A home-goods importer supplies own-label appliances to supermarket chains and renegotiates prices with them every year. It needs a round robot vacuum cleaner for small flats with hard floors. The buyers are first-time owners who want dust, hair and crumbs gone without an app, a map or any setting-up. It starts at one press, finds its own way out from walls and chair legs, and wipes up the fine film that suction leaves. Emptying it must be clean and obvious, even for a child.

This is a cheap product: every part must earn its place, and assembly must suit unskilled line workers. It should still look like a gift, in white with a rose-gold top. The importer packs its own charging lead, and customers will sometimes plug in the wrong adaptor.

The maker is a small-appliance firm with moulding, printing, painting and assembly halls. Its regular suppliers cover pressings, turned and headed parts, castings, springs, rubber, textiles, motors, batteries, circuit boards and packaging.

| Need | Target or limit |
|---|---|
| Volume | 200,000 a year |
| Footprint | within a 360 mm square |
| Height, to pass under furniture | 72 mm at most |
| Mass | 1 kg at most |
| Marked power, at the battery's rated voltage | 3 W, plus 20% at most |
| Running time | 1.3 h |
| Average speed | at least 0.2 m/s |
| Dust space, gross | at least 350 ml |
| Reach beyond the body into a room corner | at least 20 mm |
| Floor joints and strips | crosses 2 mm |
| Blocked by a wall | leaves within 5 s |
| Push on the edge of any opened cover | 8 N without damage |
| Charging | 5 V, barrel plug 3.5 x 1.35 mm, centre plus; unharmed by 12 V |
| Safety | IEC 60335-2-2 |

**Design reasoning**

**Three watts to drive, sweep and suck**

The power limit shapes everything. With its 20%, 3 W becomes 3.6 W, or 0.97 A from one lithium cell at 3.7 V. I take a mass of 850 g, so 8.3 N, and put half of it on the driven wheels until I can weigh one.

For dirt pick-up I consider a driven roller in the floor. It needs a third motor or a branch of the drive, and there is no current left for it. A plain suction slot with two side brushes that feed it does the job on hard floors.

For steering, the usual answer is two drive motors, bumper switches and a controller. That means a second gear train, a moving bumper and logic. I choose one motor that drives two wheels in a turret, free to swivel about its upright shaft. The shaft turns the axle through a bevel pair. When the body is blocked, the torque that no longer moves the wheels swings the turret until the robot can leave.

**What the turret needs**

The wheels are 30 mm in diameter and 42 mm apart, both fast on one axle, so their grip holds the heading. Wheels of 40 mm would climb better, but everything above them would rise by 10 mm: 65.4 + 10 = 75.4 mm, over the limit.

A wall that holds the robot back with 2 N puts 2 x 15 x 20/16 = 38 N mm on the turret. The tyres' whole grip is about 0.6 x 4.2 N = 2.5 N. Without a push they would resist with 2.5 x 21 mm = 53 N mm, but a push of 2 N leaves only 0.5 x 21 = 11 N mm. So it should break away, but this depends on the floor and must be tested.

The reduction from motor to upright shaft is 36/10 x 54/12 x 60/12 = 81, and the bevel pair of 20:16 speeds the axle up again. At 124 rpm on the shaft the axle turns at 155 rpm, which gives 0.24 m/s.

For torque I allow 1.2 N of drag from tyres and cloth: 18 N mm at the axle, or 22.5 at the shaft. Two brushes at 5 N mm each add 2 x 5 x 10/28 x 5 = 18. The sum, about 40 N mm before gear losses, is just what the 130-size motor gives there at its rating, so losses overload it. Starts and joints draw on its 190 N mm peak.

The 4 mm steel axle runs in two nylon bearings 3.5 mm long: 2.1 N / (4 x 3.5) = 0.15 MPa, against about 3 for nylon at this speed, so greased plastic bores will do. The turret is journalled on the upright shaft over 10 mm with 0.12 mm of play, and cocks on it by 0.7 degrees at most.

Gears are moulded, with acetal running against PA6 in every mesh. The three shafts are cold-headed steel with steps and knurls, so each gear or wheel pressed on them stops at a shoulder and needs no gauge.

**Brushes out at the corners**

The brushes' axes stand 85 mm from those of the gears that drive them. Gears across that distance would be a long train that hair could break. Two round rubber belts of 1.5 mm do it with two pulleys each, and slip when a brush jams. Each brush sweeps a radius of 52 mm at 220 rpm.

**Air**

I expect 2 l/s at 200 Pa, still to be tested. Through a nozzle of 290 mm² that is 7 m/s: enough for sand and crumbs, doubtful for rice. The impeller is 50 mm across. At the same speed, 60 mm would ask (60/50)^5 = 2.5 times the torque, and the flat 300-size motor is already at its rated 1 N mm.

Air rises through the bin's own nozzle, passes a felt filter, drops into the fan through a foam ring and leaves at the rear. The bin lies in the middle under the lid, between cell and main board, so it lifts straight out. A side drawer would have to get past one of them. A slack microfibre cloth on two hook strips follows behind and lies on the floor by its own weight.

**A lid that children lean on**

The lid swings on two gooseneck arms to 100 degrees, where it stands past centre against a beam in the front panel. Its far edge is 193 mm from the hinge. At 8 N each arm sees 8 x 193 / 2 = 772 N mm; its section of about 20 x 3.5 mm has 41 mm³, so 19 MPa. Under a push in line with it, one arm can take 8 x 160 = 1280 N mm or 31 MPa; ABS yields at about 40. The panel's beam is the weaker piece, so ribs tie it to a screw on either side of each hinge. Magnets hold the lid shut without a latch to break.

**Shells and tools**

At 200,000 a year the plastic pieces are injection moulded. The shells are ABS with 1.8 mm floors and 2 mm sides, drafted 1 degree; the lid comes from a polished cavity and is then painted. The bin and its cover are PP, because the cover's hooks bend at every emptying. The chassis carries wells, towers, posts and clips in one piece, which costs one large tool and saves many small parts. All screws but the fan motor's two are thread-forming, in two sizes.

**Wiring**

One 18650 pack of 1.5 Ah with its own protection lies under a strap. The leads of cell and motors run in clips on the chassis floor, in a space walled off from the bin, and cross no moving joint. The four sockets on the main board differ in series or poles, so no lead fits the wrong one. The button's lead has a loop, so the top can lie beside the chassis while it is plugged in. The charging inlet has a fuse, a diode against reversal and a cut-off at 6 V.

**Assembly and service**

The gearbox is built as a unit and screwed over the wheel well. Turret, bevel wheel, axle and cap follow from below, then idlers, intake, brushes, belts and fan. Board and cell go in from above. Lid, panel and band are fitted to the top shell, which closes with six screws from below. The user lifts out the bin and peels off the cloth. A brush comes off with one screw; the cell is behind the six.

**Check against the brief**

- Volume: not shown; cavities and unskilled line hours have to be worked out. Cost: not costed, so still open.
- Footprint: met, 320 of 360 mm; the brushes stay inside that square.
- Height: met, 65.4 of 72 mm over the button.
- Mass: 850 g by estimate, to be weighed.
- Power: (0.52 + 0.42) x 3.7 = 3.5 W calculated, with both motors at their rating. Gear losses of 4 N mm at the shaft use up the 0.03 A left, and four plastic meshes lose more: drag or fan load must come down to stay under 3.6 W.
- Running time: 1.5 / 0.94 = 1.6 h calculated with both motors at their rating, but before gear losses; 1.3 h allows 1.15 A. To be tested. A pack of 1.2 Ah in the same size is slightly cheaper, but would last only 1.28 h.
- Average speed: 0.24 m/s calculated at 3.7 V, to be tested; it sags as the cell empties.
- Dust space: met, about 390 ml ahead of the filter, for 350.
- Clean emptying: missed. Only some 160 ml of the dust space lies below the nozzle's inner mouth; above that, dust can fall back and spill as the bin is lifted out. A light flap on that mouth, which the air lifts, must hold it in; what suction it costs, and whether it still opens with dust heaped on it, have to be tested, and the cover's tabs with children.
- Corner reach: met, 27 mm diagonally ahead, for 20. Straight to the side the brush ends 18 mm inside the body's edge, so a strip along walls stays unswept.
- Fine film: to be tested; the cloth presses with less than its own 7 g, as the strips carry part of it, so may need a backing.
- Start: met, one press latches both motors on.
- Floor joints: not shown. To climb 2 mm from rest, the rear wheels ask 0.58 x 4.2 = 2.4 N and drag 1.2 N, of 2.5 N of grip; unless momentum proves enough in a test, the driven wheels must carry about 62% of the weight, as no larger wheel that fits would do. The brush hubs hang 2.5 mm above the floor, so a higher edge stops them first.
- Leaving a wall: to be tested.
- Opened lid: not shown. I expect the panel's beam to begin to yield at about 10 N in the middle, but perhaps at 10 x 772 / 1280 = 6 N in line with one arm, so it must be made deeper, then tested. Unless it is held, the robot tips at about 3.5 N.
- Charging and wrong adaptors: to be tested.
- Safety: missed, as nothing senses stairs. IEC 60335-2-2: to be tested.

One more weakness stays open: the front is rigid, so it taps the furniture at full speed. The importer must say whether it needs a soft strip. Nothing senses stairs, and an instruction to block them won't keep the robot from falling on someone. Infrared sensors under the chassis's edge must cut the drive motor in time, whichever way the turret runs; their places, cost and current have to be worked out, as no power is left.

**Open points**

Not yet in the model that follows:

- Stair sensors, nozzle flap and deeper panel beam: all alter moulded pieces, so they hold up its release.
- Less drag or fan load, to keep the power under 3.6 W.

design.py (build123d, millimetres) builds the pieces and their assembly, and ends with product, the parts list, where each made piece names the folder of its shop programs. Its other words: bodies: what moves as one, the first standing still; joins: how the copies of a body hold; joints: a tree, each at 0 in the pose drawn; after: joints that move first; holds_by: the pair that keeps a setting, or hand, or load; flexible: thin and springy; stops: copies that meet at the end of a range; couples: gears, screws, belts and cables; rolls: how it runs on the floor; cables: drawn only; order: each copy with the way it comes from, and how far; show: about six seconds of the product at work; comes_out: pulls right out; along: threaded on before the wire is fixed; yearly: how many are made in a year; spec: the ratings, loads, sizes and flows of such a product; drives: what moves each axis. Part 1 of 3:

FILE: design.py
"""Round robot vacuum cleaner: one motor drives a swivelling wheel turret and two side brushes, a second one the fan.

It runs toward -y; its left is +x. Pieces of the shell are drawn about the body's centre on the floor.
"""

import math
from functools import cache

from build123d import *


# Walls and draft
WALL, SIDE_WALL, THIN, RIB = 1.8, 2.0, 1.5, 1.2
ROOT_R = 0.5  # roots of ribs, bosses and low steps
WALL_R, THIN_R = WALL / 2, THIN / 2  # inside corners between walls
DRAFT, FINE_DRAFT, SHUT_DRAFT = 1.0, 0.6, 4.0
FAR = 220  # beyond every piece

# Thread-forming screws: diameter, length, pilot, clearance hole, boss
BIG_D, BIG_L, BIG_PILOT, BIG_HOLE, BIG_BOSS = 2.6, 8, 2.05, 3.1, 5.8
SMALL_D, SMALL_L, SMALL_PILOT, SMALL_HOLE, SMALL_BOSS = 2.3, 6, 1.8, 2.8, 5.0
CLAMPED = SMALL_L - 2 * SMALL_D  # the most that a small screw clamps, so that it grips two diameters

# Body
BODY_R, TOP = 160, 65
SOLE, SOLE_ROUND = 7, 12  # floor clearance and the round of the lower edge
PAN = SOLE + WALL  # inside of the chassis
SEAM, REVEAL, LAP, LAP_R = 24, 0.4, 2.2, 158.9  # lap joint between chassis and top
CREASE_R, RIM_R, RIM_Z = 141.5, 159.3, 61.7  # the top falls from the crease to the rim
DECK = 56.5  # sunken deck under lid, panel and band
BOSS_SEAT = DECK - WALL + CLAMPED  # the bosses of band and panel stand in shallow seats of the deck
DECK_R, GROOVE = 141, 3.8  # groove between the flat top and the band
BAND_END, BAND_GAP, BAR_W, BAR_GROOVE, BAR_DEPTH = -25, 3, 5, 3, 2
END_LEAN, END_EDGE_X = 0.4, (156.8, 154.95)  # draft of the band's ends; their inner edges lean over 3 degrees, for the mould to shut on
PANEL_SEAM, PANEL_Y = -67.3, -67.8
PORT_ANGLE, PORT_D, PORT_Z = 8, 8.5, 24.2  # charging port
GRILLE_W, GRILLE_TOP, VENTS, VENT_PITCH, VENT_SIZE = 66, 44, 13, 4.6, (13, 2.6)
RIB_STEP, RIBS_LEFT_OUT = 15, (0, 15, 225, 315)  # ribs of the chassis wall, clear of board and brushes


def polar(radius, angle, about=(0, 0)):
    return about[0] + radius * math.cos(math.radians(angle)), about[1] + radius * math.sin(math.radians(angle))


def paired(*places):
    """Each place and its twin on the right-hand side."""
    return [(side * x, y) for x, y in places for side in (1, -1)]


FRONT_POSTS, FRONT_POST_Z = paired((48, -133)), 47
REAR_POSTS, REAR_POST_Z = paired((140, -10), (84, 113)), 55
POST_D, POST_BORE, BAND_SCREW_R = 9.4, 6.6, 151.5
BAND_SCREWS = paired(polar(BAND_SCREW_R, -68), polar(BAND_SCREW_R, -20))
STOP_SCREWS = paired((61, -73.5), (101, -73.5))  # either side of each hinge
PANEL_SCREWS, PANEL_PEGS = paired((58, -118)) + STOP_SCREWS, paired((46, -80))
LEAD_SLOT, LEAD_SLOT_SIZE = (109, -77), (6, 11)  # the button's lead and its plug pass the deck behind the belt

# Lid
LID_R, LID_Y, LID_GAP = 117, -66.3, 0.7
FINGER_R, FINGER_Y = 14.5, 112.5
HINGE_X, HINGE_Y, HINGE_Z, LID_OPEN = 81, -76, 60, 100
ARM_W, ARM_T, HEAD_W, TRUNNION_D, TRUNNION_L = 22, 3.5, 26, 4, 3  # they bear 10 N at the open lid's edge, where 3.5 N tips the robot
SPOKE_Y = -TRUNNION_D / 2 - ARM_T, -TRUNNION_D / 2  # the spoke stands ahead of the axis, and so leaves the panel a deep beam for a stop
LID_STOP_Z = 59.55  # underside of that beam
ARM_RIBS, ARM_RIB_END = (88, 91.2), 65  # they carry each arm's moment into the lid, beside the bin
LID_RESTS, LID_RIBS = (5, 40, 75, 105, 140, 175), ((24, 80), (60, 12))  # a rib's x and rear end
MAGNET_D, MAGNET_T, MAGNET_GAP, CATCH = 6, 3, 1.2, (0, 104)  # a pair of magnets holds the lid shut with 3.9 N
MAGNET_Z = TOP - WALL - MAGNET_T  # face of the lid's magnet
ARM_R = LID_Y - HINGE_Y
CRADLES = paired(*[(HINGE_X + x, HINGE_Y) for x in (-HEAD_W / 2 - 1.5, HEAD_W / 2 + 1.5)])

# Button, on an 8.5 mm latching switch
BUTTON_Y, BUTTON_L, BUTTON_W, BUTTON_TOP, COLLAR_Z = -109, 43, 22, 65.4, 60
SIGN_R, SIGN_W, SIGN_DOT, SIGN_DEPTH = 5, 1, 1.7, 0.4  # the sign's floor is clear: both lamps shine through it
LAMP_X = 7  # the lamps stand either side of the switch, just outside the sign's ring
SWITCH_W, SWITCH_H, SWITCH_OUT, STEM, TRAVEL, SWITCH_PITCH, SWITCH_ROW = 8.5, 8.2, 12.5, 3.3, 2.5, 2.5, 5
BUTTON_SKIN = 1.6
BUTTON_PLAY = 0.5  # between the cap's flange and the panel's collar, so that the switch comes right out and latches again
FLANGE_Z = COLLAR_Z - BUTTON_PLAY

# Boards
BOARD_T, BOARD_HOLE = 1.6, 3
KEY_L, KEY_W, KEY_HOLES = 66, 16, paired((28.5, 0))  # button board
KEY_Z = BUTTON_TOP - BUTTON_SKIN - SWITCH_OUT - BOARD_T
KEY_SOCKET = "PH", 4, (20, -5)  # on its underside
MAIN_L, MAIN_W, MAIN_R = 55, 35, 128.5  # main board, and its middle from the body's centre
MAIN_HOLES, MAIN_RESTS = [(22, -12.5), (-23, 13)], [(22, 13), (-23, -13)]
JACK_X = 17.7  # the barrel socket's centre pin on the main board
DC_SOCKET_PIN = 1.3  # centre pin
DC_SOCKET_MOUTH = 3.9  # opening for the plug
DC_SOCKET_WIDE = 6.4  # body width
DC_SOCKET_HIGH = 6.5  # height of the front block
DC_SOCKET_BLOCK = 2.5  # length of the front block
DC_SOCKET_LEN = 11.5  # body length
DC_SOCKET_FRONT = 10.8  # from the origin to the front face
DC_SOCKET_AXIS = 3.6  # the plug's axis above the board
DC_SOCKET_DEEP = 8.5  # depth that the plug enters
DC_SOCKET_SLEEVE = 5  # from the origin forward to the sleeve's terminal
DC_SOCKET_SIDE = [3.3, 2.5]  # the switch's terminal: sideways, forward
DC_SOCKET_TAB = [1.6, 0.3, 3]  # terminals: width, thickness, length below the board
MAIN_Z = PORT_Z - DC_SOCKET_AXIS - BOARD_T
# JST headers: pitch, hole in the board, body beyond the end pins, its two sides, its height, and the height with its plug
SERIES = {"PH": (2, 0.75, 1.95, (-2.8, 1.7), 6, 8), "XH": (2.5, 1, 2.45, (-3.4, 2.35), 7, 9.8)}
# Series, poles and place on the main board. No two are alike, so that no lead fits another's socket
SOCKETS = {"drive": ("XH", 2, (-14, -13.1)), "fan": ("PH", 2, (-3, -13.1)), "button": ("PH", 4, (10, -13)), "cell": ("PH", 3, (-12, 13))}

# Cell (an 18650 with its protection board and thermistor under the sleeve)
CELL_D, CELL_L, CELL_X, CELL_Y, CELL_Z = 19, 69, -118, 32, 19.5
CELL_PLAY = 0.2, 0.6  # in the saddles, and at each end
STRAP_SPAN, STRAP_W, STRAP_Z, CRADLE_Y = 16, 12, 22, 22
PAD_SIZE, PAD_CORNER, PAD_T, PAD_SQUEEZE = (12, 10), 1, 3, 1

# Wheels and turret
WHEEL_R, WHEEL_W, RIM_D, TREADS = 15, 11, 24, 24
TURRET_Y, WELL_R, WELL_Z, TRACK = -100, 32.8, 31.2, 21
TURRET = (0, TURRET_Y)
TURRET_R, TURRET_W, TURRET_Z, TURRET_SCREWS = 18.5, 26, 24.4, [(0, 13.5), (0, -13.5)]
NECK_D, NECK_PLAY, THRUST_D, THRUST_Z = 6.2, 0.15, 9.4, 30.9  # the turret's hollow neck runs in a boss of the gearbox, and its shoulder under it
AXLE_D, SEAT_D, AXLE_L, SHAFT_Z, SHAFT_L = 4, 3, 52, 18.5, 29  # axle and upright shaft step down to the seats at their ends
BEARING_X, BEARING_D = 15, 7.2  # the axle's bearings stand out from the turret's walls, up to the wheels
COLLAR_D, COLLAR_T, SHOULDER_EDGE = 5.6, 1.2, 0.15  # the axle's collar, and the edges of shoulders and of the bores that stop on them
IDLERS, IDLER_PIN_D, IDLER_PIN_L, HOOD_X, HOOD_Y = paired((86, 68)), 2.5, 28, 7.2, 17.5
JAW_X, JAW_Z, BARB = (10.2, 13.4), 13.7, 0.3  # jaws that hold an idler's pin
RUN, TIGHT, PRESS = 0.2, 0.04, 0.03  # play of a plain bearing; interference on the made shafts, and on bought ones
# Knurls stand 0.05 above their shafts, which are drawn plain

# Gear train: teeth of driver and follower, module, profile shift of the driver
PRESSURE, BACKLASH = math.radians(20), 0.14
CROWN_TEETH, CROWN_M, CROWN_SHIFT = (10, 36), 0.6, 0.35
FIRST_TEETH, SECOND_TEETH, SPUR_M, SPUR_SHIFT = (12, 54), (12, 60), 0.5, 0.3
BEVEL_TEETH, BEVEL_M = (20, 16), 0.8
PINION_BACK, BEVEL_BACK, BEVEL_NOSE = 11.2, 9.4, 4.5  # backs of the motor's and the axle's pinion, and the latter's nose, from the apex
PULLEY_TEETH = 26
GEAR_PIN_D, GEAR_PIN_Z, GEAR_PIN_L, BELT_SHAFT_Z, BELT_SHAFT_L, BELT_JOURNAL_D = 2, 32.6, 12, 32.4, 21, 3
PIN_PLAY = 0.12
PULLEY_X = SPUR_M * PULLEY_TEETH / 2
GEAR_Y = TURRET_Y + math.sqrt((SPUR_M * sum(SECOND_TEETH) / 2) ** 2 - PULLEY_X**2)
SECOND, COUNTER = (PULLEY_X, GEAR_Y), (-PULLEY_X, GEAR_Y)
FIRST = (PULLEY_X + SPUR_M * sum(FIRST_TEETH) / 2, GEAR_Y)
CASE_FLOOR, CASE_SPLIT, CASE_ROOF, END_PLAY = 34.8, 40.5, 43.7, 0.2
LOW_TEETH, HIGH_TEETH, TOP_TEETH = (35.6, 38.6), (39.6, 42.6), (45.9, 48.9)
MOTOR_X = FIRST[0] + 15.5
CASE_MOUNTS = [(-17.5, -85.5), (25, -103.5), (-3, -122.5)]
CASE_SCREWS = [(-17, -112), (MOTOR_X + 10, GEAR_Y + 15.5), (MOTOR_X + 10, GEAR_Y - 15.5)]
COUNTER_POST_D, DOWEL_H, COVER_BOSS_Z = 4.6, 0.8, 46.9

# Motors: can diameter, width over the flats, length, end cap, terminals, shaft length, boss diameter and height
MOTOR_130, MOTOR_300, MOTOR_SHAFT = (20.1, 15.1, 25, 5, 3, 9, 6.1, 1.6), (24.4, 24.4, 12.3, 2.5, 2.5, 8, 6, 1.2), 2
FAN_MOTOR_SCREWS = paired((8.5, 0))  # M2 threads of the 300 motor
TAB_SPREAD = 0.33  # a terminal's distance from the axis, in diameters

# Side brushes
BRUSHES, BRUSH_R, TUFTS = paired((90, -101)), 52, 6
HUB_R, HUB_Z, TUFT_D, TUFT_Z, TUFT_DEPTH, TUFT_DROOP = 14, (2.5, 13), 2.4, 5.8, 5, 14
STRANDS, STRAND_T, TUFT_SPREAD = 15, 0.7, 70
RECESS_R, RECESS_Z, TOWER_Z = 17.5, 16, 49.4
SPINDLE_D, JOURNAL_D, HEX_AF, HEX_Z = 7, 5.6, 4.8, 10
BELT_D, BELT_Z, SMALL_PULLEY, LARGE_PULLEY, PULLEY_W = 1.5, 51.6, 10, 28, 4
COUNTER_POST_Z = BELT_Z + PULLEY_W / 2 + 2 * END_PLAY

# Fan
FAN_Y, FAN_Z, SCROLL_TOP = 60, 26, 41.5
FAN = (0, FAN_Y)
# At the motor's rated torque it moves 2 l/s at 200 Pa, which is 7 m/s in the nozzle's 290 mm2
SCROLL_R, SCROLL_STEP, MOUTH_W, MOUTH_Y = 30, 4, 60, 89
FAN_SCREWS = [(-27.5, -28), (34, -27.5), (39.5, 58), (-25, 64)]
IMPELLER_R, IMPELLER_Z, BLADES, INLET_D, GUARD_SPOKES = 25, (29.8, 39), 14, 32, 7
SEAL_D, SEAL_T, SEAL_SQUEEZE = (34, 46), 3, 0.8  # soft polyurethane foam, 4 kPa at this squeeze: it lifts the bin with 0.5 N

# Dust bin and intake
BIN_W, BIN_Y, BIN_Z, BIN_WALL, BIN_RIM = 164, (-58, 14), (16.8, 60.7), 1.4, 3
DUCT_W, DUCT_Y, DUCT_Z = 60, 89, 45.5
HOOK_W, BARB_W, HOOK_BITE, HOOK_Z, TAB_Z, TAB_FLARE = 16, 6, 0.65, 52, 45.8, 2  # the cover's hooks end in flared tabs
POCKET = 0.75, 2.15  # faces of the chassis's wall round the bin, from the bin's outline
SCOOPS, SCOOP_R, SCOOP_Z = paired((BIN_W / 2, -22)), 17, 43
FILTER_T, FELT_T, FELT_SQUEEZE, FELT_CORNER, PANES, PANE_PITCH = 1.6, 1, 0.2, 0.6, 5, 28.5
FILTER_BACK = 5.2  # foot of the seat that the filter's felt is pressed on
FILTER_FRONT = FILTER_BACK - FELT_T + FELT_SQUEEZE - FILTER_T
NOZZLE_W, NOZZLE_Y, NOZZLE_Z, NOZZLE_BOW = 60, (-43.3, -35.5), (4.5, 36), 1.2  # high enough to leave a step of 6.5
FUNNEL, FUNNEL_Z = (2.1, 0.5), 11.6  # room round the nozzle at the funnel's mouth and throat
LIP_Y, LIP_W, LIP_T, LIP_FLANGE = -31, 80, 1.6, 1.5
INTAKE_SCREWS, INTAKE_Z = [(-34, -22.5), (0, -22.5), (34, -22.5)], 13.2

# Mop: a cloth that hangs slack between two strips of hook tape, and lies on the floor by its own weight
MOP_W, MOP_Y, MOP_T, MOP_SLOPE = 150, (-25, 120), 2, 18
HOOK_PAD_SIZE, HOOK_PAD_T = (140, 20), 1.5
HOOK_PADS = [(0, MOP_Y[0] + 1 + HOOK_PAD_SIZE[1] / 2), (0, MOP_Y[1] - 1 - HOOK_PAD_SIZE[1] / 2)]

# Wiring
CROSS_Y, SIDE_X, CLIP_W = 22, 100, 5.8  # the leads run across the floor behind the bin, and along its left side
CROSS_CLIPS, SIDE_CLIP = [(x, CROSS_Y) for x in (-70, 0, 70)], (SIDE_X, -50)


# Features

def lean(height, angle=DRAFT):
    return abs(height) * math.tan(math.radians(angle))


def outline(points):
    """A face through corners (u, v); a third number rounds that corner."""
    with BuildSketch() as face:
        Polygon(*[p[:2] for p in points], align=None)
        for u, v, *radius in points:
            if radius:
                fillet(face.vertices().sort_by_distance((u, v, 0))[0], radius[0])
    return face.sketch


def place(solid, places, mode):
    with Locations(*places):
        add(solid, mode=mode)


def turn(profile, places=((0, 0),), mode=Mode.ADD):
    """Revolves a profile of (radius, height) about the upright through each place."""
    place(revolve(Plane.XZ * outline(profile), Axis.Z, mode=Mode.PRIVATE), places, mode)


def peg(d, z0, z1, places=((0, 0),), draft=FINE_DRAFT, mode=Mode.ADD):
    """A round peg of diameter d at z0 that narrows toward z1."""
    turn([(0, z0), (d / 2, z0), (d / 2 - lean(z1 - z0, draft), z1), (0, z1)], places, mode)


def hole(d, z0, z1, places=((0, 0),), draft=0, lead=0.0):
    """A hole from its mouth at z0 to z1, with a lead-in."""
    mouth = [(d / 2 + lead, z0), (d / 2, z0 + math.copysign(lead, z1 - z0))] if lead else [(d / 2, z0)]
    turn([(0, z0), *mouth, (d / 2 - lean(z1 - z0, draft), z1), (0, z1)], places, Mode.SUBTRACT)


def pilot(d, z0, z1, places=((0, 0),)):
    """A cored hole for a thread-forming screw."""
    hole(d, z0, z1, places, FINE_DRAFT, lead=0.3)


def prism(shape, grow, z0, z1, places=((0, 0),), draft=DRAFT, mode=Mode.ADD):
    """The sketch shape(grow) at z0, narrowing toward z1."""
    ends = [Pos(0, 0, z0) * shape(grow), Pos(0, 0, z1) * shape(grow - lean(z1 - z0, draft))]
    place(Solid.make_loft([end.face().outer_wire() for end in ends], ruled=True), places, mode)


def oblong(xs, ys, radius=0.0):
    """A rectangle between two x and two y, as a shape for prism."""
    def shape(grow):
        with BuildSketch() as face:
            with Locations((sum(xs) / 2, sum(ys) / 2)):
                size = abs(xs[1] - xs[0]) + 2 * grow, abs(ys[1] - ys[0]) + 2 * grow
                RectangleRounded(*size, radius + grow) if radius else Rectangle(*size)
        return face.sketch
    return shape


def block(xs, ys, z0, z1, places=((0, 0),), draft=FINE_DRAFT, radius=0.0, mode=Mode.ADD):
    prism(oblong(xs, ys, radius), 0, z0, z1, places, draft, mode)


def along_x(profile, x0, x1, places=((0, 0),), mode=Mode.ADD):
    """Extrudes a profile of (y, z) from x0 to x1."""
    place(extrude(Plane.YZ.offset(x0) * outline(profile), x1 - x0, dir=(1, 0, 0), mode=Mode.PRIVATE), places, mode)


def along_y(profile, y0, y1, places=((0, 0),), mode=Mode.ADD):
    """Extrudes a profile of (x, z) from y0 to y1."""
    place(extrude(Plane.XZ.offset(-y0) * outline(profile), y1 - y0, dir=(0, 1, 0), mode=Mode.PRIVATE), places, mode)


def rod_x(d, x0, x1, y, z, places=((0, 0),), mode=Mode.ADD):
    place(Solid.make_cylinder(d / 2, x1 - x0, Plane((x0, y, z), z_dir=(1, 0, 0))), places, mode)


def round_corners(builder, radius, where=lambda x, y, z: True, inside=True):
    """Rounds the sharp inside corners, or the outside ones, whose middles lie where asked."""
    normals, corners = {}, []
    for face in builder.faces():
        for edge in face.edges():
            if where(*(edge @ 0.5)):
                normal = face.normal_at(edge @ 0.5)
                if edge in normals and normals[edge].cross(normal).dot(edge % 0.5) * (1 if inside else -1) > 0.5:
                    corners.append(edge)
                normals[edge] = normal
    fillet(corners, radius)


def at_height(height):
    """Where round_corners looks: at one height."""
    return lambda x, y, z: abs(z - height) < 0.01


def close_to(places, reach):
    """Where round_corners looks: about some places of the plan."""
    return lambda x, y, z: any(math.dist((x, y), at) < reach for at in places)


def both(half):
    return -half, half


def turned(*angles):
    return [Rot(0, 0, angle) for angle in angles]


def around(count, start=0):
    return turned(*(start + 360 * k / count for k in range(count)))


def moved(places, by):
    return [(x + by[0], y + by[1]) for x, y in places]


def on_main_board(places):
    return [polar(y, PORT_ANGLE + 90, polar(MAIN_R + x, PORT_ANGLE)) for x, y in places]


# Teeth

def half_tooth(module, teeth, shift, radius):
    """Half the angle that an involute tooth spans at a radius."""
    pitch = module * teeth / 2
    roll = math.acos(min(pitch * math.cos(PRESSURE) / radius, 1))
    thick = module * (math.pi / 2 + 2 * shift * math.tan(PRESSURE)) - BACKLASH / 2
    return thick / (2 * pitch) + math.tan(PRESSURE) - PRESSURE - math.tan(roll) + roll


def flanked(radii, angle_at):
    """The face between two flanks either side of +x; radii: foot, start, middle and end of a flank."""
    foot, start, middle, end = [(r * math.cos(angle_at(r)), r * math.sin(angle_at(r))) for r in radii]
    with BuildSketch() as face:
        with BuildLine():
            for side in (1, -1):
                a, b, c, d = [(x, side * y) for x, y in (foot, start, middle, end)]
                if radii[1] > radii[0]:
                    Line(a, b)
                ThreePointArc(b, c, d)
            for x, y in (foot, end):
                ThreePointArc((x, y), (math.hypot(x, y), 0), (x, -y))
        make_face()
    return face.sketch


def spur_teeth(teeth, shift, z0, z1):
    pitch = SPUR_M * teeth / 2
    root, tip = pitch + SPUR_M * (shift - 1.25), pitch + SPUR_M * (shift + 1)
    start = max(root - 0.1, pitch * math.cos(PRESSURE))
    tooth = flanked((root - 0.1, start, (2 * start + tip) / 3, tip), lambda r: half_tooth(SPUR_M, teeth, shift, r))
    with BuildSketch(Plane.XY.offset(z0)) as wheel:
        Circle(root)
        with PolarLocations(0, teeth):
            add(tooth)
    extrude(wheel.sketch, z1 - z0)


def bevel_teeth(module, teeth, mate, shift, toe, heel, back, apex=0.0):
    """A bevel gear below its apex: a blank from radius toe to heel and down to back, with the tooth spaces cut."""
    cone = math.atan2(teeth, mate)
    slant, virtual = module * math.hypot(teeth, mate) / 2, teeth / math.cos(cone)
    pitch = module * virtual / 2
    face_cone = cone + math.atan(module * (1 + shift) / slant)
    toe_z, heel_z = (apex - r / math.tan(face_cone) for r in (toe, heel))
    turn([(0, toe_z), (toe, toe_z), (heel, heel_z), (heel, apex - back), (0, apex - back)])
    root, beyond = pitch + module * (shift - 1.25), pitch + module * (shift + 1.1)
    start = max(root, pitch * math.cos(PRESSURE))
    sections = []
    for size in (0.5, 1.4):  # a space shrinks toward the apex
        space = flanked([size * r for r in (root, start, (2 * start + beyond) / 3, beyond)], lambda r: math.pi / virtual - half_tooth(module, virtual, shift, r / size))
        back_cone = Plane((0, 0, apex - size * slant / math.cos(cone)), x_dir=(math.cos(cone), 0, math.sin(cone)), z_dir=(-math.sin(cone), 0, math.cos(cone)))
        sections.append((back_cone * space).face().outer_wire())
    cutter = Solid.make_loft(sections, ruled=True)
    place(cutter, around(teeth), Mode.SUBTRACT)


def meshed(driver_angle, driver, follower, teeth):
    """The angle at which a spur wheel stands in mesh with its driver."""
    line = math.degrees(math.atan2(follower[1] - driver[1], follower[0] - driver[0]))
    return (line + 180 - (180 - (line - driver_angle) * teeth[0]) / teeth[1]) % (360 / teeth[1])


# Chassis

def nozzle(grow):
    """Section of the suction nozzle: straight behind, bowed in front."""
    x, (front, rear) = NOZZLE_W / 2 + grow, NOZZLE_Y
    end = front + NOZZLE_BOW - grow
    with BuildSketch() as face:
        with BuildLine():
            Polyline((-x, end), (-x, rear + grow), (x, rear + grow), (x, end))
            ThreePointArc((x, end), (0, front - grow), (-x, end))
        make_face()
        fillet(face.vertices(), 2.5 + grow)
    return face.sketch


bin_body = oblong(both(BIN_W / 2), BIN_Y, 6)
bin_duct = oblong(both(DUCT_W / 2), (BIN_Y[1] - 40, DUCT_Y), 24)


@cache
def idler_hood(grow):
    x, y, top = HOOD_X + grow, HOOD_Y + grow, 2 * WHEEL_R + 2 + grow
    foot, taper = SOLE + 1 if grow else SOLE - 1, lean(top - SOLE)
    with BuildPart() as hood:
        along_x([(-y, foot), (y, foot), (y - taper, top, 13 + grow), (taper - y, top, 13 + grow)], -20, 20)
        along_y([(-x, foot), (x, foot), (x - taper, top + 1), (taper - x, top + 1)], -30, 30, mode=Mode.INTERSECT)
        round_corners(hood, THIN_R + grow, lambda x, y, z: z > PAN, inside=False)
    return hood.part


def pin_slot():
    """The slot through an idler's hood, which flares downward from the saddle that its pin lies in."""
    below, saddle = SOLE - 1, WHEEL_R + IDLER_PIN_D / 2
    x, y, flare = HOOD_X + THIN, IDLER_PIN_D / 2 - 0.05, lean(saddle - below, SHUT_DRAFT)
    with BuildPart() as slot:
        along_x([(-y - flare, below), (y + flare, below), (y, saddle, 1.25), (-y, saddle, 1.25)], -20, 20)
        along_y([(-x - flare, below), (x + flare, below), (x, saddle), (-x, saddle)], -20, 20, mode=Mode.INTERSECT)
    return slot.part


@cache
def chassis_room(grow):
    with BuildPart() as room:
        inside, brim, floor = BODY_R - SIDE_WALL + grow, SEAM + LAP, PAN - grow
        turn([(0, floor), (inside - lean(brim - floor), floor, SOLE_ROUND - WALL + grow), (inside, brim), (inside, TOP), (0, TOP)])
    return room.part


@cache
def chassis_hollows():
    """What opens downward: turret well, brush recesses, idler hoods with their pin slots, screw posts, and the slots of nozzle and lip."""
    below, slot = SOLE - 1, IDLER_PIN_D / 2 + 0.05
    with BuildPart() as hollows:
        for radius, roof, places in ((WELL_R, WELL_Z, [TURRET]), (RECESS_R, RECESS_Z, BRUSHES)):
            turn([(0, below), (radius, below), (radius - lean(roof - below), roof, 1), (0, roof)], places)
        place(idler_hood(0), IDLERS, Mode.ADD)
        place(pin_slot(), IDLERS, Mode.ADD)
        block(both(IDLER_PIN_L / 2 + 0.3), both(slot + 0.15), below, PAN, IDLERS, draft=0)
        for places, top in ((FRONT_POSTS, FRONT_POST_Z), (REAR_POSTS, REAR_POST_Z)):
            peg(POST_BORE, below, top - WALL, places)
        prism(nozzle, FUNNEL[1] + 0.4, SOLE, PAN)
        block(both(LIP_W / 2 + 0.3), both(LIP_T / 2 + 0.15), SOLE, PAN, [(0, LIP_Y)])
    return hollows.part


@cache
def port(side):
    """The half of the charging port above (1) or below (-1) the seam."""
    with BuildPart() as notch:
        rod_x(PORT_D, BODY_R - 4, FAR, 0, PORT_Z, turned(PORT_ANGLE))
        block((BODY_R - 4, FAR), both(PORT_D / 2), PORT_Z, PORT_Z - 6 * side, turned(PORT_ANGLE), draft=0)
    return notch.part


def within_skin():
    """Trims what stands in the chassis, so that it ends inside the rounded wall."""
    turn([(0, SOLE + 1), (BODY_R - 1.2, SOLE + 1, SOLE_ROUND - 1), (BODY_R - 1, SEAM), (BODY_R - 1, TOP), (0, TOP)], mode=Mode.INTERSECT)


@cache
def chassis_ribs():
    angles = [a for a in range(0, 360, RIB_STEP) if a not in RIBS_LEFT_OUT]
    ties = [math.degrees(math.atan2(y, x)) for x, y in FRONT_POSTS + REAR_POSTS]
    with BuildPart() as ribs:
        block((BODY_R - 8, BODY_R), both(0.65), SOLE, SEAM - 1, turned(*angles))
        block((BODY_R - 16.5, BODY_R), both(0.65), SOLE, SEAM - 1, turned(*ties))
        within_skin()
    return ribs.part


def jaw_profile(side):
    """One of the jaws that the idler's pin snaps past, as (y, z). Its face leans, as the blade that forms it shuts on the core."""
    slot, tip, knee, top = IDLER_PIN_D / 2 + 0.2, IDLER_PIN_D / 2 - BARB, JAW_Z - 1.6, JAW_Z + 0.35
    face = [(slot, ROOT), (slot, PAN), (slot - lean(knee - PAN, SHUT_DRAFT), knee), (tip, JAW_Z), (tip, top)]
    back = [(slot + 0.6, top), (slot + 1, PAN, ROOT_R), (slot + 2, PAN), (slot + 2, ROOT)]
    return [(side * y, *rest) for y, *rest in face + back]


ROOT = PAN - 0.5  # what stands on the chassis starts inside its floor
CELL = (CELL_X, CELL_Y)
STRAP_SCREWS = moved(paired((STRAP_SPAN, 0)), CELL)
FLOOR_BOSSES = (FAN_Z, moved(FAN_SCREWS, FAN)), (MAIN_Z, on_main_board(MAIN_HOLES)), (STRAP_Z, STRAP_SCREWS)


def chassis_fittings():
    """Cell cradle, posts for fan, main board, strap and intake, stays of the grille, and wire clips."""
    with BuildPart() as fittings:
        block(both(CELL_D / 2 + 2), both(0.7), ROOT, CELL_Z - 2, moved([(0, y) for y in both(CRADLE_Y)], CELL))
        place(Solid.make_cylinder(CELL_D / 2 + CELL_PLAY[0], CELL_L, Plane((0, -CELL_L / 2, CELL_Z + CELL_PLAY[0]), z_dir=(0, 1, 0))), [CELL], Mode.SUBTRACT)
        stop = CELL_L / 2 + CELL_PLAY[1] + 0.7
        block(both(6), both(0.7), ROOT, CELL_Z - 1, moved([(0, y) for y in both(stop)], CELL))
        block(both(0.7), both(3.5), ROOT, CELL_Z - 1.5, moved([(0, y) for y in both(stop + 3.5)], CELL))  # buttresses
        for top, places in FLOOR_BOSSES:
            peg(BIG_BOSS, ROOT, top, places)
        peg(3, ROOT, MAIN_Z, on_main_board(MAIN_RESTS))
        block(both(0.85), (145.5, 151.3), ROOT, 36, paired((GRILLE_W / 2 + 2.5, 0)))
        peg(SMALL_BOSS, ROOT, INTAKE_Z, INTAKE_SCREWS)
        peg(2, ROOT, PAN + 6, [(x, y + side) for x, y in CROSS_CLIPS for side in both(CLIP_W / 2)] + moved(paired((CLIP_W / 2, 0)), SIDE_CLIP))
        within_skin()
    return fittings.part


def bin_pocket():
    """A wall that rises to the top shell's well, so that neither dirt nor fingers get from there to the leads and drives."""
    with BuildPart() as wall:
        prism(bin_body, POCKET[1], ROOT, SEAM, draft=FINE_DRAFT)
        prism(bin_body, POCKET[0] + lean(SEAM - ROOT, FINE_DRAFT), SEAM, ROOT, draft=FINE_DRAFT, mode=Mode.SUBTRACT)
    return wall.part


def chassis_domes():
    """Turret well with the gearbox's bosses, brush recesses with their towers, and the shell's posts."""
    roof, dome, tower = WELL_Z + WALL, RECESS_Z + WALL, SPINDLE_D / 2 + 1.6
    upper, lower = (SPINDLE_D + RUN) / 2, (JOURNAL_D + RUN) / 2
    with BuildPart() as domes:
        turn([(0, ROOT), (WELL_R + WALL, ROOT), (WELL_R + WALL - lean(roof - ROOT), roof, 2.5), (0, roof)], [TURRET])
        peg(SMALL_BOSS + 0.2, roof - 0.5, CASE_SPLIT - CLAMPED, CASE_MOUNTS)
        round_corners(domes, ROOT_R)
        pilot(SMALL_PILOT, CASE_SPLIT - CLAMPED, roof, CASE_MOUNTS)
        hole(THRUST_D + 0.15, roof, WELL_Z - 1, [TURRET], lead=0.4)
        hole(6.5, roof, WELL_Z - 1, [FIRST, SECOND])
        turn([(0, ROOT), (RECESS_R + WALL, ROOT), (RECESS_R + WALL - lean(dome - ROOT), dome, 2.5), (tower + lean(TOWER_Z - dome, FINE_DRAFT), dome, WALL_R), (tower, TOWER_Z),
              (upper + 0.35, TOWER_Z), (upper + 0.05, TOWER_Z - 0.3), (upper - 0.25, RECESS_Z + 4), (lower, RECESS_Z + 3), (lower, RECESS_Z - 1), (0, RECESS_Z - 1)], BRUSHES)
        for places, top in ((FRONT_POSTS, FRONT_POST_Z), (REAR_POSTS, REAR_POST_Z)):
            peg(POST_D, ROOT, top, places)
            hole(BIG_HOLE, top, top - 2 * WALL, places)
        within_skin()
    return domes.part


def idler_jaws():
    """The jaws that hold each idler's pin, and a stay at each of its ends."""
    with BuildPart() as jaws:
        for side in (1, -1):
            along_x(jaw_profile(side), *JAW_X, IDLERS)
            along_x(jaw_profile(side), -JAW_X[1], -JAW_X[0], IDLERS)
        block(both(THIN / 2), both(2.5), ROOT, WHEEL_R + 2, [(x + side, y) for x, y in IDLERS for side in both(IDLER_PIN_L / 2 + 0.3 + THIN / 2)])
    return jaws.part


def make_chassis():
    gap = BAND_END - BAND_GAP / 2
    with BuildPart() as chassis:
        turn([(0, SOLE), (BODY_R - lean(SEAM - SOLE), SOLE, SOLE_ROUND), (BODY_R, SEAM), (LAP_R, SEAM), (LAP_R, SEAM + LAP), (0, SEAM + LAP)])
        add(chassis_room(0), mode=Mode.SUBTRACT)
        add([chassis_domes(), bin_pocket()])
        round_corners(chassis, WALL_R, lambda x, y, z: PAN - 0.1 < z < RECESS_Z)
        add([chassis_ribs(), chassis_fittings()])
        place(idler_hood(THIN), IDLERS, Mode.ADD)
        round_corners(chassis, ROOT_R, lambda x, y, z: z < SEAM - 0.5)
        add(port(-1), mode=Mode.SUBTRACT)
        hole(3.6, SOLE, SEAM, paired((math.sqrt(BODY_R**2 - gap**2) + 0.9, gap)), draft=FINE_DRAFT)  # the band's gaps run on downward
        for top, places in FLOOR_BOSSES:
            pilot(BIG_PILOT, top, PAN, places)
        pilot(SMALL_PILOT, INTAKE_Z, SOLE + 1, INTAKE_SCREWS)
        add(chassis_hollows(), mode=Mode.SUBTRACT)
        add(idler_jaws())
    return chassis.part


# Top shell, band, panel, lid and button

def crown(radius):
    """Height of the top where it falls toward the rim."""
    return TOP - (TOP - RIM_Z) * (radius - CREASE_R) / (RIM_R - CREASE_R)


SKIRT_Z = SEAM + REVEAL
SKIRT_OUTSIDE = [(BODY_R, SKIRT_Z), (RIM_R, RIM_Z, 1)]
REBATE = [(LAP_R + 0.15, SEAM - 2), (LAP_R + 0.15, SEAM + LAP + 0.3)]
SKIRT_INSIDE = [*REBATE, (BODY_R - SIDE_WALL - 0.05, SEAM + LAP + 0.3), (RIM_R - SIDE_WALL + 0.05, crown(RIM_R - SIDE_WALL) - WALL, SIDE_WALL / 2)]


@cache
def deck_hollows(grow):
    """Where the top shell sinks: under band, panel and lid, the finger recess, and the bin's well with two scoops."""
    deck, above, duct = DECK - grow, TOP + 1, DUCT_Z - 0.8 - grow
    with BuildPart() as hollows:
        block(both(FAR), (-FAR, BAND_END + grow), above, SEAM - 1)
        wall = BODY_R - SIDE_WALL - 0.3 - grow
        turn([(0, SEAM - 2), (wall, SEAM - 2), (wall - lean(deck - SEAM + 2), deck, ROOT_R + WALL - grow), (DECK_R - grow + lean(above - deck), deck), (DECK_R - grow, above), (0, above)], mode=Mode.SUBTRACT)
        block(both(DECK_R + 5), (-DECK_R - 5, PANEL_SEAM + grow), above, deck)
        peg(2 * (LID_R + LID_GAP + grow), above, deck)
        peg(2 * (FINGER_R + grow), above, deck, [(0, FINGER_Y)], draft=3)
        round_corners(hollows, WALL_R + grow if grow else ROOT_R, at_height(deck), inside=False)
        prism(bin_body, 1 + grow, deck, SKIRT_Z - grow)
        prism(bin_duct, 1 + grow, deck, duct)
        round_corners(hollows, WALL_R + grow, at_height(duct), inside=False)
        turn([(0, deck), (SCOOP_R + grow, deck), (SCOOP_R + grow - 1, SCOOP_Z - grow, 6 + grow), (0, SCOOP_Z - grow)], SCOOPS)
    return hollows.part


@cache
def front_opening():
    """Behind the band the skirt is left off, but for a tongue at each end."""
    lip = DECK - WALL - 2.5
    with BuildPart() as front:
        tongue = BAND_END - 11
        along_x([(tongue, lip), (-FAR, lip), (-FAR, SEAM - 2), (tongue + lean(lip - SEAM + 2, SHUT_DRAFT), SEAM - 2)], -FAR, FAR)
        hole(2 * (BODY_R - 10), SEAM - 2, lip)
    return front.part


@cache
def under_top_shell():
    """The room under the top shell, with the openings of its skirt."""
    with BuildPart() as room:
        turn([(0, SEAM - 2), *SKIRT_INSIDE, (CREASE_R, TOP - WALL), (0, TOP - WALL)])
        add(deck_hollows(WALL), mode=Mode.SUBTRACT)
        round_corners(room, WALL_R, lambda x, y, z: SKIRT_Z < z < DECK - WALL + 0.1 and abs(x) < LID_R and y > LID_Y, inside=False)  # round the bin's well
        round_corners(room, ROOT_R, lambda x, y, z: z > TOP - WALL - 0.1 and abs(x) < DECK_R - 5, inside=False)  # behind the steps: more would sink the top
        round_corners(room, WALL_R, lambda x, y, z: z > SKIRT_Z + 2 * LAP and abs(x) > DECK_R, inside=False)  # behind the band's ends
        turn([(BODY_R - 10, SEAM - 2), *REBATE, (BODY_R - 10, REBATE[1][1])])
        add(front_opening())
        along_y(grille_window(0.2), BODY_R - 10, FAR)
        add(port(1))
    return room.part


def grille_window(grow):
    half, foot = GRILLE_W / 2 + grow, SEAM - 2
    flare = lean(GRILLE_TOP - foot, SHUT_DRAFT)
    return [(-half - flare, foot), (half + flare, foot), (half, GRILLE_TOP + grow, 3 + grow), (-half, GRILLE_TOP + grow, 3 + grow)]


def make_top_shell():
    under, hinges = DECK - WALL, paired((HINGE_X, HINGE_Y))
    with BuildPart() as shell:
        turn([(0, SKIRT_Z), *SKIRT_OUTSIDE, (CREASE_R, TOP), (0, TOP)])
        add(deck_hollows(0), mode=Mode.SUBTRACT)
        add(under_top_shell(), mode=Mode.SUBTRACT)
        peg(BIG_BOSS, under + 0.5, FRONT_POST_Z, FRONT_POSTS)
        round_corners(shell, ROOT_R, close_to(FRONT_POSTS, BIG_BOSS))
        boss, roof = BIG_BOSS / 2, TOP - WALL
        turn([(0, roof + 0.3), (boss + 1, roof + 0.3), (boss, roof - 0.1, ROOT_R), (boss - lean(roof - REAR_POST_Z, FINE_DRAFT), REAR_POST_Z), (0, REAR_POST_Z)], REAR_POSTS)
        pilot(BIG_PILOT, FRONT_POST_Z, under, FRONT_POSTS)
        pilot(BIG_PILOT, REAR_POST_Z, TOP - WALL, REAR_POSTS)
        # Cradles for the lid's trunnions with a rib under each, and rests for its rim
        block(both(1.2), (-10, 6), DECK - 0.5, HINGE_Z + 1.3, CRADLES)
        block(both(0.9), (-7, 16), under + 0.5, under - 2.2, CRADLES)
        seat, slot = HINGE_Z - TRUNNION_D / 2 - 0.05, TRUNNION_D / 2 + 0.12
        along_x([(-slot, seat, slot - 0.07), (slot, seat, slot - 0.07), (slot + 0.1, TOP), (-slot - 0.1, TOP)], *both(HEAD_W / 2 + TRUNNION_L), hinges, Mode.SUBTRACT)
        block((LID_R - 3, LID_R + LID_GAP + 0.8), both(0.7), DECK - 0.5, HINGE_Z, turned(*LID_RESTS))
        face = MAGNET_Z - MAGNET_GAP
        peg(MAGNET_D + 2.8, DECK - 0.5, face - 0.3, [CATCH])
        round_corners(shell, ROOT_R, close_to([CATCH], MAGNET_D))
        hole(MAGNET_D + 0.15, face - 0.3, face - MAGNET_T, [CATCH], lead=0.2)
        # Openings of the deck
        block(both(HEAD_W / 2 + 0.3), (SPOKE_Y[0] - 0.8, ARM_R + ARM_T + 0.8), DECK, under, hinges, draft=0, mode=Mode.SUBTRACT)
        block(both(KEY_L / 2 + 4), (BUTTON_Y - 15, HINGE_Y + 3), DECK, under, radius=6, mode=Mode.SUBTRACT)
        block(*(both(size / 2) for size in LEAD_SLOT_SIZE), DECK, under, [LEAD_SLOT], radius=1, mode=Mode.SUBTRACT)
        hole(SEAL_D[1] + 4, DUCT_Z, DUCT_Z - 4, [FAN])
        hole(SMALL_BOSS + 0.6, DECK, BOSS_SEAT, BAND_SCREWS + PANEL_SCREWS)
        hole(SMALL_HOLE, DECK, under, BAND_SCREWS + PANEL_SCREWS)
        hole(2.7, DECK, under, PANEL_PEGS, lead=0.3)
        round_corners(shell, ROOT_R, lambda x, y, z: abs(z - DECK) < 0.1 and y < LID_Y and abs(abs(x) - HINGE_X) > HEAD_W / 2 + 2)  # beside the cradles
    return shell.part


END_FOOT, END_HEAD = (Vector(x, BAND_END - BAND_GAP + END_LEAN * (TOP - z) / (TOP - SEAM), z) for x, z in zip(END_EDGE_X, (SKIRT_Z, DECK + 0.2)))


def along_end_edges(plan, mode):
    """Sweeps a plan, drawn from the foot of the left end's inner edge, up along that edge, and likewise on the right."""
    way = END_HEAD - END_FOOT
    left = extrude(Pos(END_FOOT) * outline(plan), way.length, dir=way.normalized(), mode=Mode.PRIVATE)
    add([left, left.mirror(Plane.YZ)], mode=mode)


@cache
def band_room():
    lip = DECK_R + GROOVE + THIN
    end = BAND_END - BAND_GAP
    with BuildPart() as room:
        turn([(lip - 0.5, SEAM - 2), *SKIRT_INSIDE, (lip + 0.1, crown(lip) - WALL, THIN_R), (lip, DECK + 0.2), (lip - 0.5, DECK + 0.2)])
        block(both(FAR), (end - THIN, FAR), TOP, DECK + 0.2, mode=Mode.SUBTRACT)
        under_groove = [(x, crown(math.hypot(x, end - BAR_W)) - WALL - BAR_DEPTH + 0.4) for x in (DECK_R - 5, BODY_R)]
        for side in (1, -1):
            along_y([(side * x, z) for x, z in [*under_groove, (BODY_R, TOP), (DECK_R - 5, TOP)]], end - BAR_W - BAR_GROOVE - THIN, end - BAR_W + THIN, mode=Mode.SUBTRACT)
        round_corners(room, ROOT_R, lambda x, y, z: y > end - 2 * BAR_W - BAR_GROOVE and z > DECK + 1, inside=False)
        along_end_edges([(0, 0), (0, 8), (-8, 8), (-8, -8), (-5, -8)], Mode.ADD)
    return room.part


def make_front_band():
    inner, end = DECK_R + GROOVE, BAND_END - BAND_GAP
    with BuildPart() as band:
        turn([(inner + 5, SKIRT_Z), *SKIRT_OUTSIDE, (inner + 0.1, crown(inner), 0.6), (inner, DECK + 0.2), (inner + 5, DECK + 0.2)])
        add(band_room(), mode=Mode.SUBTRACT)
        along_x([(end + END_LEAN, SEAM), (FAR, SEAM), (FAR, TOP), (end, TOP)], -FAR, FAR, mode=Mode.SUBTRACT)
        # A cross groove leaves a rounded bar at each end
        far, near = end - BAR_W - BAR_GROOVE, end - BAR_W
        section = [(far - 0.3, 1), (far + 0.3, -BAR_DEPTH), (near - 0.5, -BAR_DEPTH), (near - 0.3, -0.8), (near + 0.3, -0.15), (near + 1.2, 0.15), (end - 1.2, 0.15), (end - 0.4, -0.2), (end + 0.3, -1.2), (end + 0.3, 1)]
        x0, x1 = DECK_R - 2, BODY_R
        z0, z1 = (crown(math.hypot(x, end - BAR_W / 2)) for x in (x0, x1))
        for side in (1, -1):
            way = Vector(side * (x1 - x0), 0, z1 - z0)
            extrude(Pos(side * x0, 0, z0) * (Plane.YZ * outline(section)), way.length, dir=way.normalized(), mode=Mode.SUBTRACT)
        peg(SMALL_BOSS, crown(BAND_SCREW_R) - 1, BOSS_SEAT, BAND_SCREWS)
        round_corners(band, ROOT_R, close_to(BAND_SCREWS, SMALL_BOSS))
        pilot(SMALL_PILOT, BOSS_SEAT, DECK + 4.9, BAND_SCREWS)
    return band.part


def segment(radius, y, side, corner):
    """The part of a disc behind (1) or ahead of (-1) the chord at y, as a shape for prism."""
    def shape(grow):
        with BuildSketch() as face:
            Circle(radius + grow)
            with Locations((0, y - side * (grow + FAR))):
                Rectangle(2 * FAR, 2 * FAR, mode=Mode.SUBTRACT)
            corners = [v for v in face.vertices() if abs(v.Y - y + side * grow) < 0.01]
            fillet(corners, corner)
        return face.sketch
    return shape


def stadium(grow):
    with BuildSketch() as face:
        SlotOverall(BUTTON_L + 2 * grow, BUTTON_W + 2 * grow)
    return face.sketch


panel_plan = segment(DECK_R + 0.15, PANEL_Y, -1, 0.8)
lid_plan = segment(LID_R, LID_Y, 1, 1.5)


@cache
def under_panel():
    with BuildPart() as room:
        prism(segment(DECK_R + 0.15, PANEL_Y, -1, 1.2), -THIN, DECK + 0.2, TOP - WALL)
        round_corners(room, THIN_R, at_height(TOP - WALL), inside=False)
        for half, roof in ((ARM_W / 2 + 0.7, LID_STOP_Z), (ARM_W / 2 - 4, LID_STOP_Z + 0.3)):  # the spokes bear on the ends of the beam only
            block(both(half), (PANEL_Y - 4.5, PANEL_Y + 5), DECK + 0.2, roof, paired((HINGE_X, 0)), draft=SHUT_DRAFT)
    return room.part


def make_front_panel():
    under, button = TOP - WALL, [(0, BUTTON_Y)]
    with BuildPart() as panel:
        prism(panel_plan, 0, DECK + 0.2, TOP)
        fillet(panel.faces().sort_by(Axis.Z)[-1].edges(), 0.3)
        add(under_panel(), mode=Mode.SUBTRACT)
        prism(stadium, 1.6, under + 0.5, COLLAR_Z, button)
        peg(SMALL_BOSS, under + 0.5, BOSS_SEAT, PANEL_SCREWS)
        for ys, foot in (((-18, 0), LID_STOP_Z), ((0, 5), DECK + 0.2)):  # ribs tie the lid's stops to the screws
            block(both(0.6), ys, under + 0.5, foot, STOP_SCREWS)
        turn([(0, under + 0.5), (1.3, under + 0.5), (1.2, DECK - WALL + 0.4), (0.8, DECK - WALL), (0, DECK - WALL)], PANEL_PEGS)
        peg(BIG_BOSS, under + 0.5, KEY_Z + BOARD_T, moved(KEY_HOLES, button[0]))
        round_corners(panel, ROOT_R, at_height(under))
        prism(stadium, 0.1, COLLAR_Z, TOP, button, mode=Mode.SUBTRACT)
        pilot(SMALL_PILOT, BOSS_SEAT, under, PANEL_SCREWS)
        pilot(BIG_PILOT, KEY_Z + BOARD_T, under, moved(KEY_HOLES, button[0]))
        # Pads that shut the lid's trunnions in
        block(both(1.1), both(1), under + 0.5, HINGE_Z + TRUNNION_D / 2 + 0.2, CRADLES)
    return panel.part


@cache
def gooseneck(hollow):
    """The lid's arm about its hinge's axis, or the hollow that it curves round."""
    (front, rear), outer = SPOKE_Y, ARM_R + ARM_T
    with BuildPart() as arm:
        rod_x(2 * (ARM_R if hollow else outer), *both(ARM_W), 0, 0)
        along_x([(rear if hollow else front, 0), (outer, 0), (outer, -outer), ((rear if hollow else front) + 0.15, -outer)], *both(ARM_W), mode=Mode.INTERSECT)
        block(both(ARM_W / 2), both(2 * outer), 0, -outer, draft=SHUT_DRAFT, mode=Mode.INTERSECT)
    return arm.part


@cache
def under_lid():
    with BuildPart() as room:
        prism(lid_plan, -THIN, HINGE_Z, TOP - WALL)
        fillet(room.faces().sort_by(Axis.Z)[-1].edges(), ROOT_R)
    return room.part


HINGES = [(x, y, HINGE_Z) for x, y in paired((HINGE_X, HINGE_Y))]


def arm_head():
    """The spoke's upper end: a cheek on each side reaches back to the axis and carries a trunnion."""
    (front, rear), r = SPOKE_Y, TRUNNION_D / 2
    with BuildPart() as head:
        along_x([(front, -ARM_T - r), (rear, -ARM_T - r), (r, -r), (r, r), (front, r)], *both(HEAD_W / 2))
        rod_x(TRUNNION_D, *both(HEAD_W / 2 + TRUNNION_L), 0, 0)
        block(both(ARM_W / 2), (rear, 2 * r), 0, r, draft=0, mode=Mode.SUBTRACT)
    return head.part


def arm_ribs():
    with BuildPart() as ribs:
        block(both(RIB / 2), (LID_Y + THIN, ARM_RIB_END), TOP - 1, DECK + 0.5, paired(*[(x, 0) for x in ARM_RIBS]))
        along_x([(LID_Y, TOP), (LID_Y, DECK), (0, DECK + 1), (ARM_RIB_END, TOP - WALL), (ARM_RIB_END, TOP)], -FAR, FAR, mode=Mode.INTERSECT)
    return ribs.part


def make_lid():
    with BuildPart() as lid:
        prism(lid_plan, 0, HINGE_Z, TOP)
        fillet(lid.faces().sort_by(Axis.Z)[-1].edges(), 0.6)
        add(under_lid(), mode=Mode.SUBTRACT)
        place(gooseneck(False), HINGES, Mode.ADD)
        place(arm_head(), HINGES, Mode.ADD)
        place(gooseneck(True), HINGES, Mode.SUBTRACT)
        block(both(ARM_W / 2), (ARM_R + 0.5, ARM_R + ARM_T), HINGE_Z, TOP - 1, paired((HINGE_X, HINGE_Y)), draft=0)
        add(arm_ribs())
        for x, rear in LID_RIBS:  # hold the bin down on its seal
            block(both(0.5), (LID_Y + 8, rear), TOP - 1, BIN_Z[1] + BIN_WALL + 0.1, paired((x, 0)))
        peg(MAGNET_D + 2.4, TOP - 1, MAGNET_Z + 0.3, [CATCH])
        hole(MAGNET_D + 0.15, MAGNET_Z + 0.3, MAGNET_Z + MAGNET_T, [CATCH], lead=0.2)
    return lid.part


@cache
def under_button():
    with BuildPart() as room:
        prism(stadium, -1.6, FLANGE_Z - RIB, BUTTON_TOP - BUTTON_SKIN)
        fillet(room.faces().sort_by(Axis.Z)[-1].edges(), ROOT_R)
    return room.part


def make_button_cap():
    """Clear plastic under rose paint. The floor of the power sign is left bare, as the window of both lamps."""
    under = BUTTON_TOP - BUTTON_SKIN
    with BuildPart() as cap:
        prism(stadium, -0.25, FLANGE_Z, BUTTON_TOP)
        fillet(cap.faces().sort_by(Axis.Z)[-1].edges(), 0.7)
        prism(stadium, 1.2, FLANGE_Z - RIB, FLANGE_Z, draft=0)
        add(under_button(), mode=Mode.SUBTRACT)
        block(both(2.7), both(2.7), under + 0.5, under - 1.4)
        block(both(STEM / 2 - 0.02), both(STEM / 2 - 0.02), under - 1.4, under, draft=0, mode=Mode.SUBTRACT)
        with BuildSketch(Plane.XY.offset(BUTTON_TOP)):  # the sunk power sign
            Circle(SIGN_R + SIGN_W / 2)
            Circle(SIGN_R - SIGN_W / 2, mode=Mode.SUBTRACT)
            with Locations((0, -SIGN_R)):
                Rectangle(4.4, 4, mode=Mode.SUBTRACT)
            with Locations((0, -3.2)):
                SlotOverall(7.6, SIGN_W, rotation=90)
            Circle(SIGN_DOT / 2)
        extrude(amount=-SIGN_DEPTH, mode=Mode.SUBTRACT)
    return cap.part

@cache
def behind_grille():
    """The room behind the grille's flange, and the pocket behind its bars."""
    inside, lap, top = BODY_R - SIDE_WALL - 0.3, SEAM + LAP + 0.2, GRILLE_TOP + 2
    with BuildPart() as room:
        turn([(0, lap + RIB), (inside + 0.5, lap + RIB), (inside + 0.2, GRILLE_TOP - RIB), (0, GRILLE_TOP - RIB)])
        block(both(GRILLE_W / 2 - THIN), (0, FAR), SEAM, TOP, draft=0, mode=Mode.INTERSECT)
        turn([(0, 0), (LAP_R + 0.15, 0), (LAP_R + 0.15, lap), (inside - THIN, lap + lean(3, SHUT_DRAFT)), (inside - THIN - 0.35, top), (inside - THIN - 0.35, FAR), (0, FAR)])
    return room.part


def make_exhaust_grille():
    inside, lap = BODY_R - SIDE_WALL - 0.3, SEAM + LAP + 0.2
    with BuildPart() as flange:
        turn([(inside - 3, lap), (inside, lap), (inside - 0.35, GRILLE_TOP + 2), (inside - 3, GRILLE_TOP + 2)])
        block(both(GRILLE_W / 2 + 4), (0, FAR), SEAM, TOP, draft=0, mode=Mode.INTERSECT)
    with BuildPart() as grille:
        turn([(inside - 3, SKIRT_Z - 0.3), (BODY_R, SKIRT_Z - 0.3), (RIM_R, RIM_Z), (inside - 3, RIM_Z)])
        along_y(grille_window(0), 0, FAR, mode=Mode.INTERSECT)
        add(flange.part)
        add(behind_grille(), mode=Mode.SUBTRACT)
        with BuildSketch(Plane.XZ.offset(-BODY_R - 1)):
            with Locations((0, (lap + GRILLE_TOP) / 2)):
                with GridLocations(VENT_PITCH, 0, VENTS, 1):
                    SlotOverall(*VENT_SIZE, rotation=90)
        extrude(amount=12, taper=FINE_DRAFT, mode=Mode.SUBTRACT)
    return grille.part


# Dust bin and intake

@cache
def bin_room():
    with BuildPart() as room:
        prism(bin_body, -BIN_WALL, BIN_Z[1], BIN_Z[0] + BIN_WALL)
        fillet(room.faces().sort_by(Axis.Z)[0].edges(), ROOT_R)
        prism(bin_duct, -BIN_WALL, BIN_Z[1], DUCT_Z + BIN_WALL)
    return room.part


@cache
def nozzle_passage():
    with BuildPart() as passage:
        prism(nozzle, -1.15, NOZZLE_Z[0], NOZZLE_Z[1], draft=FINE_DRAFT)
    return passage.part


def bin_outline(grow, z0, z1, mode=Mode.ADD, draft=DRAFT):
    with BuildPart() as layer:
        for shape in (bin_body, bin_duct):
            prism(shape, grow, z0, z1, draft=draft)
    add(layer.part, mode=mode)


def make_dust_bin():
    (bottom, top), rim = BIN_Z, BIN_Z[1] - BIN_WALL
    with BuildPart() as box:
        bin_outline(BIN_RIM, top, DECK)
        bin_outline(BIN_RIM - RIB, DECK, rim, Mode.SUBTRACT)
        prism(bin_body, 0, top, bottom)
        prism(bin_duct, 0, top, DUCT_Z)
        add(bin_room(), mode=Mode.SUBTRACT)
        # The nozzle reaches down to 4.5 above the floor, and rises inside so that dust can't fall back
        prism(nozzle, 0.1, bottom + 0.5, NOZZLE_Z[0], draft=FINE_DRAFT)
        prism(nozzle, 0.1, bottom + 0.5, NOZZLE_Z[1], draft=FINE_DRAFT)
        add(nozzle_passage(), mode=Mode.SUBTRACT)
        hole(INLET_D, DUCT_Z, DUCT_Z + BIN_WALL, [FAN])
        bead, tip = sum(SEAL_D) / 4, SCROLL_TOP + SEAL_T - SEAL_SQUEEZE  # bears on the fan's foam ring
        turn([(bead - 0.6, DUCT_Z), (bead - 0.4, tip), (bead + 0.4, tip), (bead + 0.6, DUCT_Z)], [FAN])
        # The filter is wedged between two ribs on each side, with its felt on the rear ones and on a sill
        wall = BIN_W / 2 - BIN_WALL
        for side in (1, -1):
            for ys in ((FILTER_FRONT - 1.8, FILTER_FRONT), (FILTER_BACK, FILTER_BACK + 1.8)):
                block((side * (wall - 3.5), side * (wall + 0.55)), ys, bottom + 1, top - 3)
        block(both(wall - 2), (FILTER_BACK, FILTER_BACK + RIB), bottom + 1, bottom + 4)
        # The rim reaches down into each scoop, for the cover's hooks
        block(both(RIB / 2 - 0.05), both(HOOK_W / 2), DECK, HOOK_Z, paired((BIN_EDGE - RIB / 2 - 0.04, SCOOPS[0][1])))
    return box.part


BIN_EDGE = BIN_W / 2 + BIN_RIM


@cache
def hook_windows(reach):
    """The window over each barb of the cover, out to reach beyond the bin's rim."""
    y, low, half = SCOOPS[0][1], HOOK_Z - 0.1, BARB_W / 2 + 0.2
    tip, flare = BIN_EDGE - HOOK_BITE - 0.2, lean(TOP - low, SHUT_DRAFT)
    with BuildPart() as windows:
        for side in (1, -1):
            along_y([(side * x, z) for x, z in ((tip, low), (BIN_EDGE + reach, low), (BIN_EDGE + reach + lean(TOP - low, FINE_DRAFT), TOP), (tip - flare, TOP))], y - 6, y + 6)
        along_x([(y - half, low), (y + half, low), (y + half + flare, TOP), (y - half - flare, TOP)], -FAR, FAR, mode=Mode.INTERSECT)
    return windows.part


def filter_flare(z):
    """How far each face of the filter's groove has drawn back at a height."""
    return lean(z - BIN_Z[0] - 1, FINE_DRAFT)


def make_bin_cover():
    seat, top, edge, y = BIN_Z[1], BIN_Z[1] + BIN_WALL, BIN_EDGE, SCOOPS[0][1]
    with BuildPart() as cover:
        bin_outline(-BIN_WALL - 0.2, seat, seat - 1.6, draft=20)
        bin_outline(-BIN_WALL - 1.7, seat - 1.6, seat, Mode.SUBTRACT)
        bin_outline(BIN_RIM, seat, top)
        # Two ribs carry the filter's groove across the top, and press its felt there
        rib = [(0, seat + 0.5), (0.02, seat - 1.6), (0.55, seat - 2.8), (1.35, seat - 2.8), (1.4, seat + 0.5)]
        for way, face in ((1, FILTER_BACK), (-1, FILTER_FRONT)):
            along_x([(face + way * (filter_flare(seat) + u), z) for u, z in rib], *both(BIN_W / 2 - 2.3))
        knee = HOOK_Z - 2.6
        for side in (1, -1):  # hooks that catch under the bin's rim; their tabs lead them over it, and a finger pulls them off
            arm = [(-1, top), (1.3, top), (1.4, knee), (TAB_FLARE + 1.1, TAB_Z), (TAB_FLARE, TAB_Z), (0.4, knee), (0.3, seat), (-1, seat)]
            along_y([(side * (edge + x), z) for x, z in arm], y - HOOK_W / 2, y + HOOK_W / 2)
            barb = [(0.8, seat), (-HOOK_BITE, seat), (-HOOK_BITE, HOOK_Z - 0.5), (0.6, knee - 0.3), (0.8, knee - 0.3)]
            along_y([(side * (edge + x), z) for x, z in barb], y - BARB_W / 2, y + BARB_W / 2)
        add(hook_windows(0.15), mode=Mode.SUBTRACT)
    return cover.part


FILTER_Z = BIN_Z[0] + BIN_WALL, BIN_Z[1] - 0.2
FILTER_H, FILTER_HALF = FILTER_Z[1] - FILTER_Z[0], BIN_W / 2 - BIN_WALL - 0.2
FRAME_H = FILTER_H - 0.4  # with room under the cover for the gate's vestige


def filter_outline():
    """Corners of frame and felt, from the middle of their lower edge. The notches clear the cover's lip."""
    shoulder, half = FILTER_H - 1.6, FILTER_HALF
    side = [(half - lean(FILTER_H), 0, 1), (half, shoulder, FELT_CORNER), (half - 1.8, shoulder, FELT_CORNER), (half - 1.8, FILTER_H, FELT_CORNER)]
    return [*side, *((-x, *rest) for x, *rest in side[::-1])]


def make_filter_frame():
    """A slim wedge, which squeezes the felt on its back all round as it is pushed home."""
    foot, head = (FILTER_T + 2 * filter_flare(z) for z in (FILTER_Z[0], FILTER_Z[0] + FRAME_H))
    with BuildPart() as frame:
        add(extrude(outline(filter_outline()), head, dir=(0, 0, 1), mode=Mode.PRIVATE))
        along_x([(0, 0), (FRAME_H, 0), (FRAME_H, head), (0, foot)], -FAR, FAR, mode=Mode.INTERSECT)
        with BuildSketch():
            with Locations((0, FILTER_H / 2 - 0.5)):
                with GridLocations(PANE_PITCH, 0, PANES, 1):
                    RectangleRounded(PANE_PITCH - 3, FILTER_H - 10, 2)
        extrude(amount=head, mode=Mode.SUBTRACT)
    return frame.part


def make_filter():
    with BuildPart() as felt:
        add(extrude(outline(filter_outline()), FELT_T, dir=(0, 0, 1), mode=Mode.PRIVATE))
    return felt.part


INTAKE_TOP = INTAKE_Z + CLAMPED
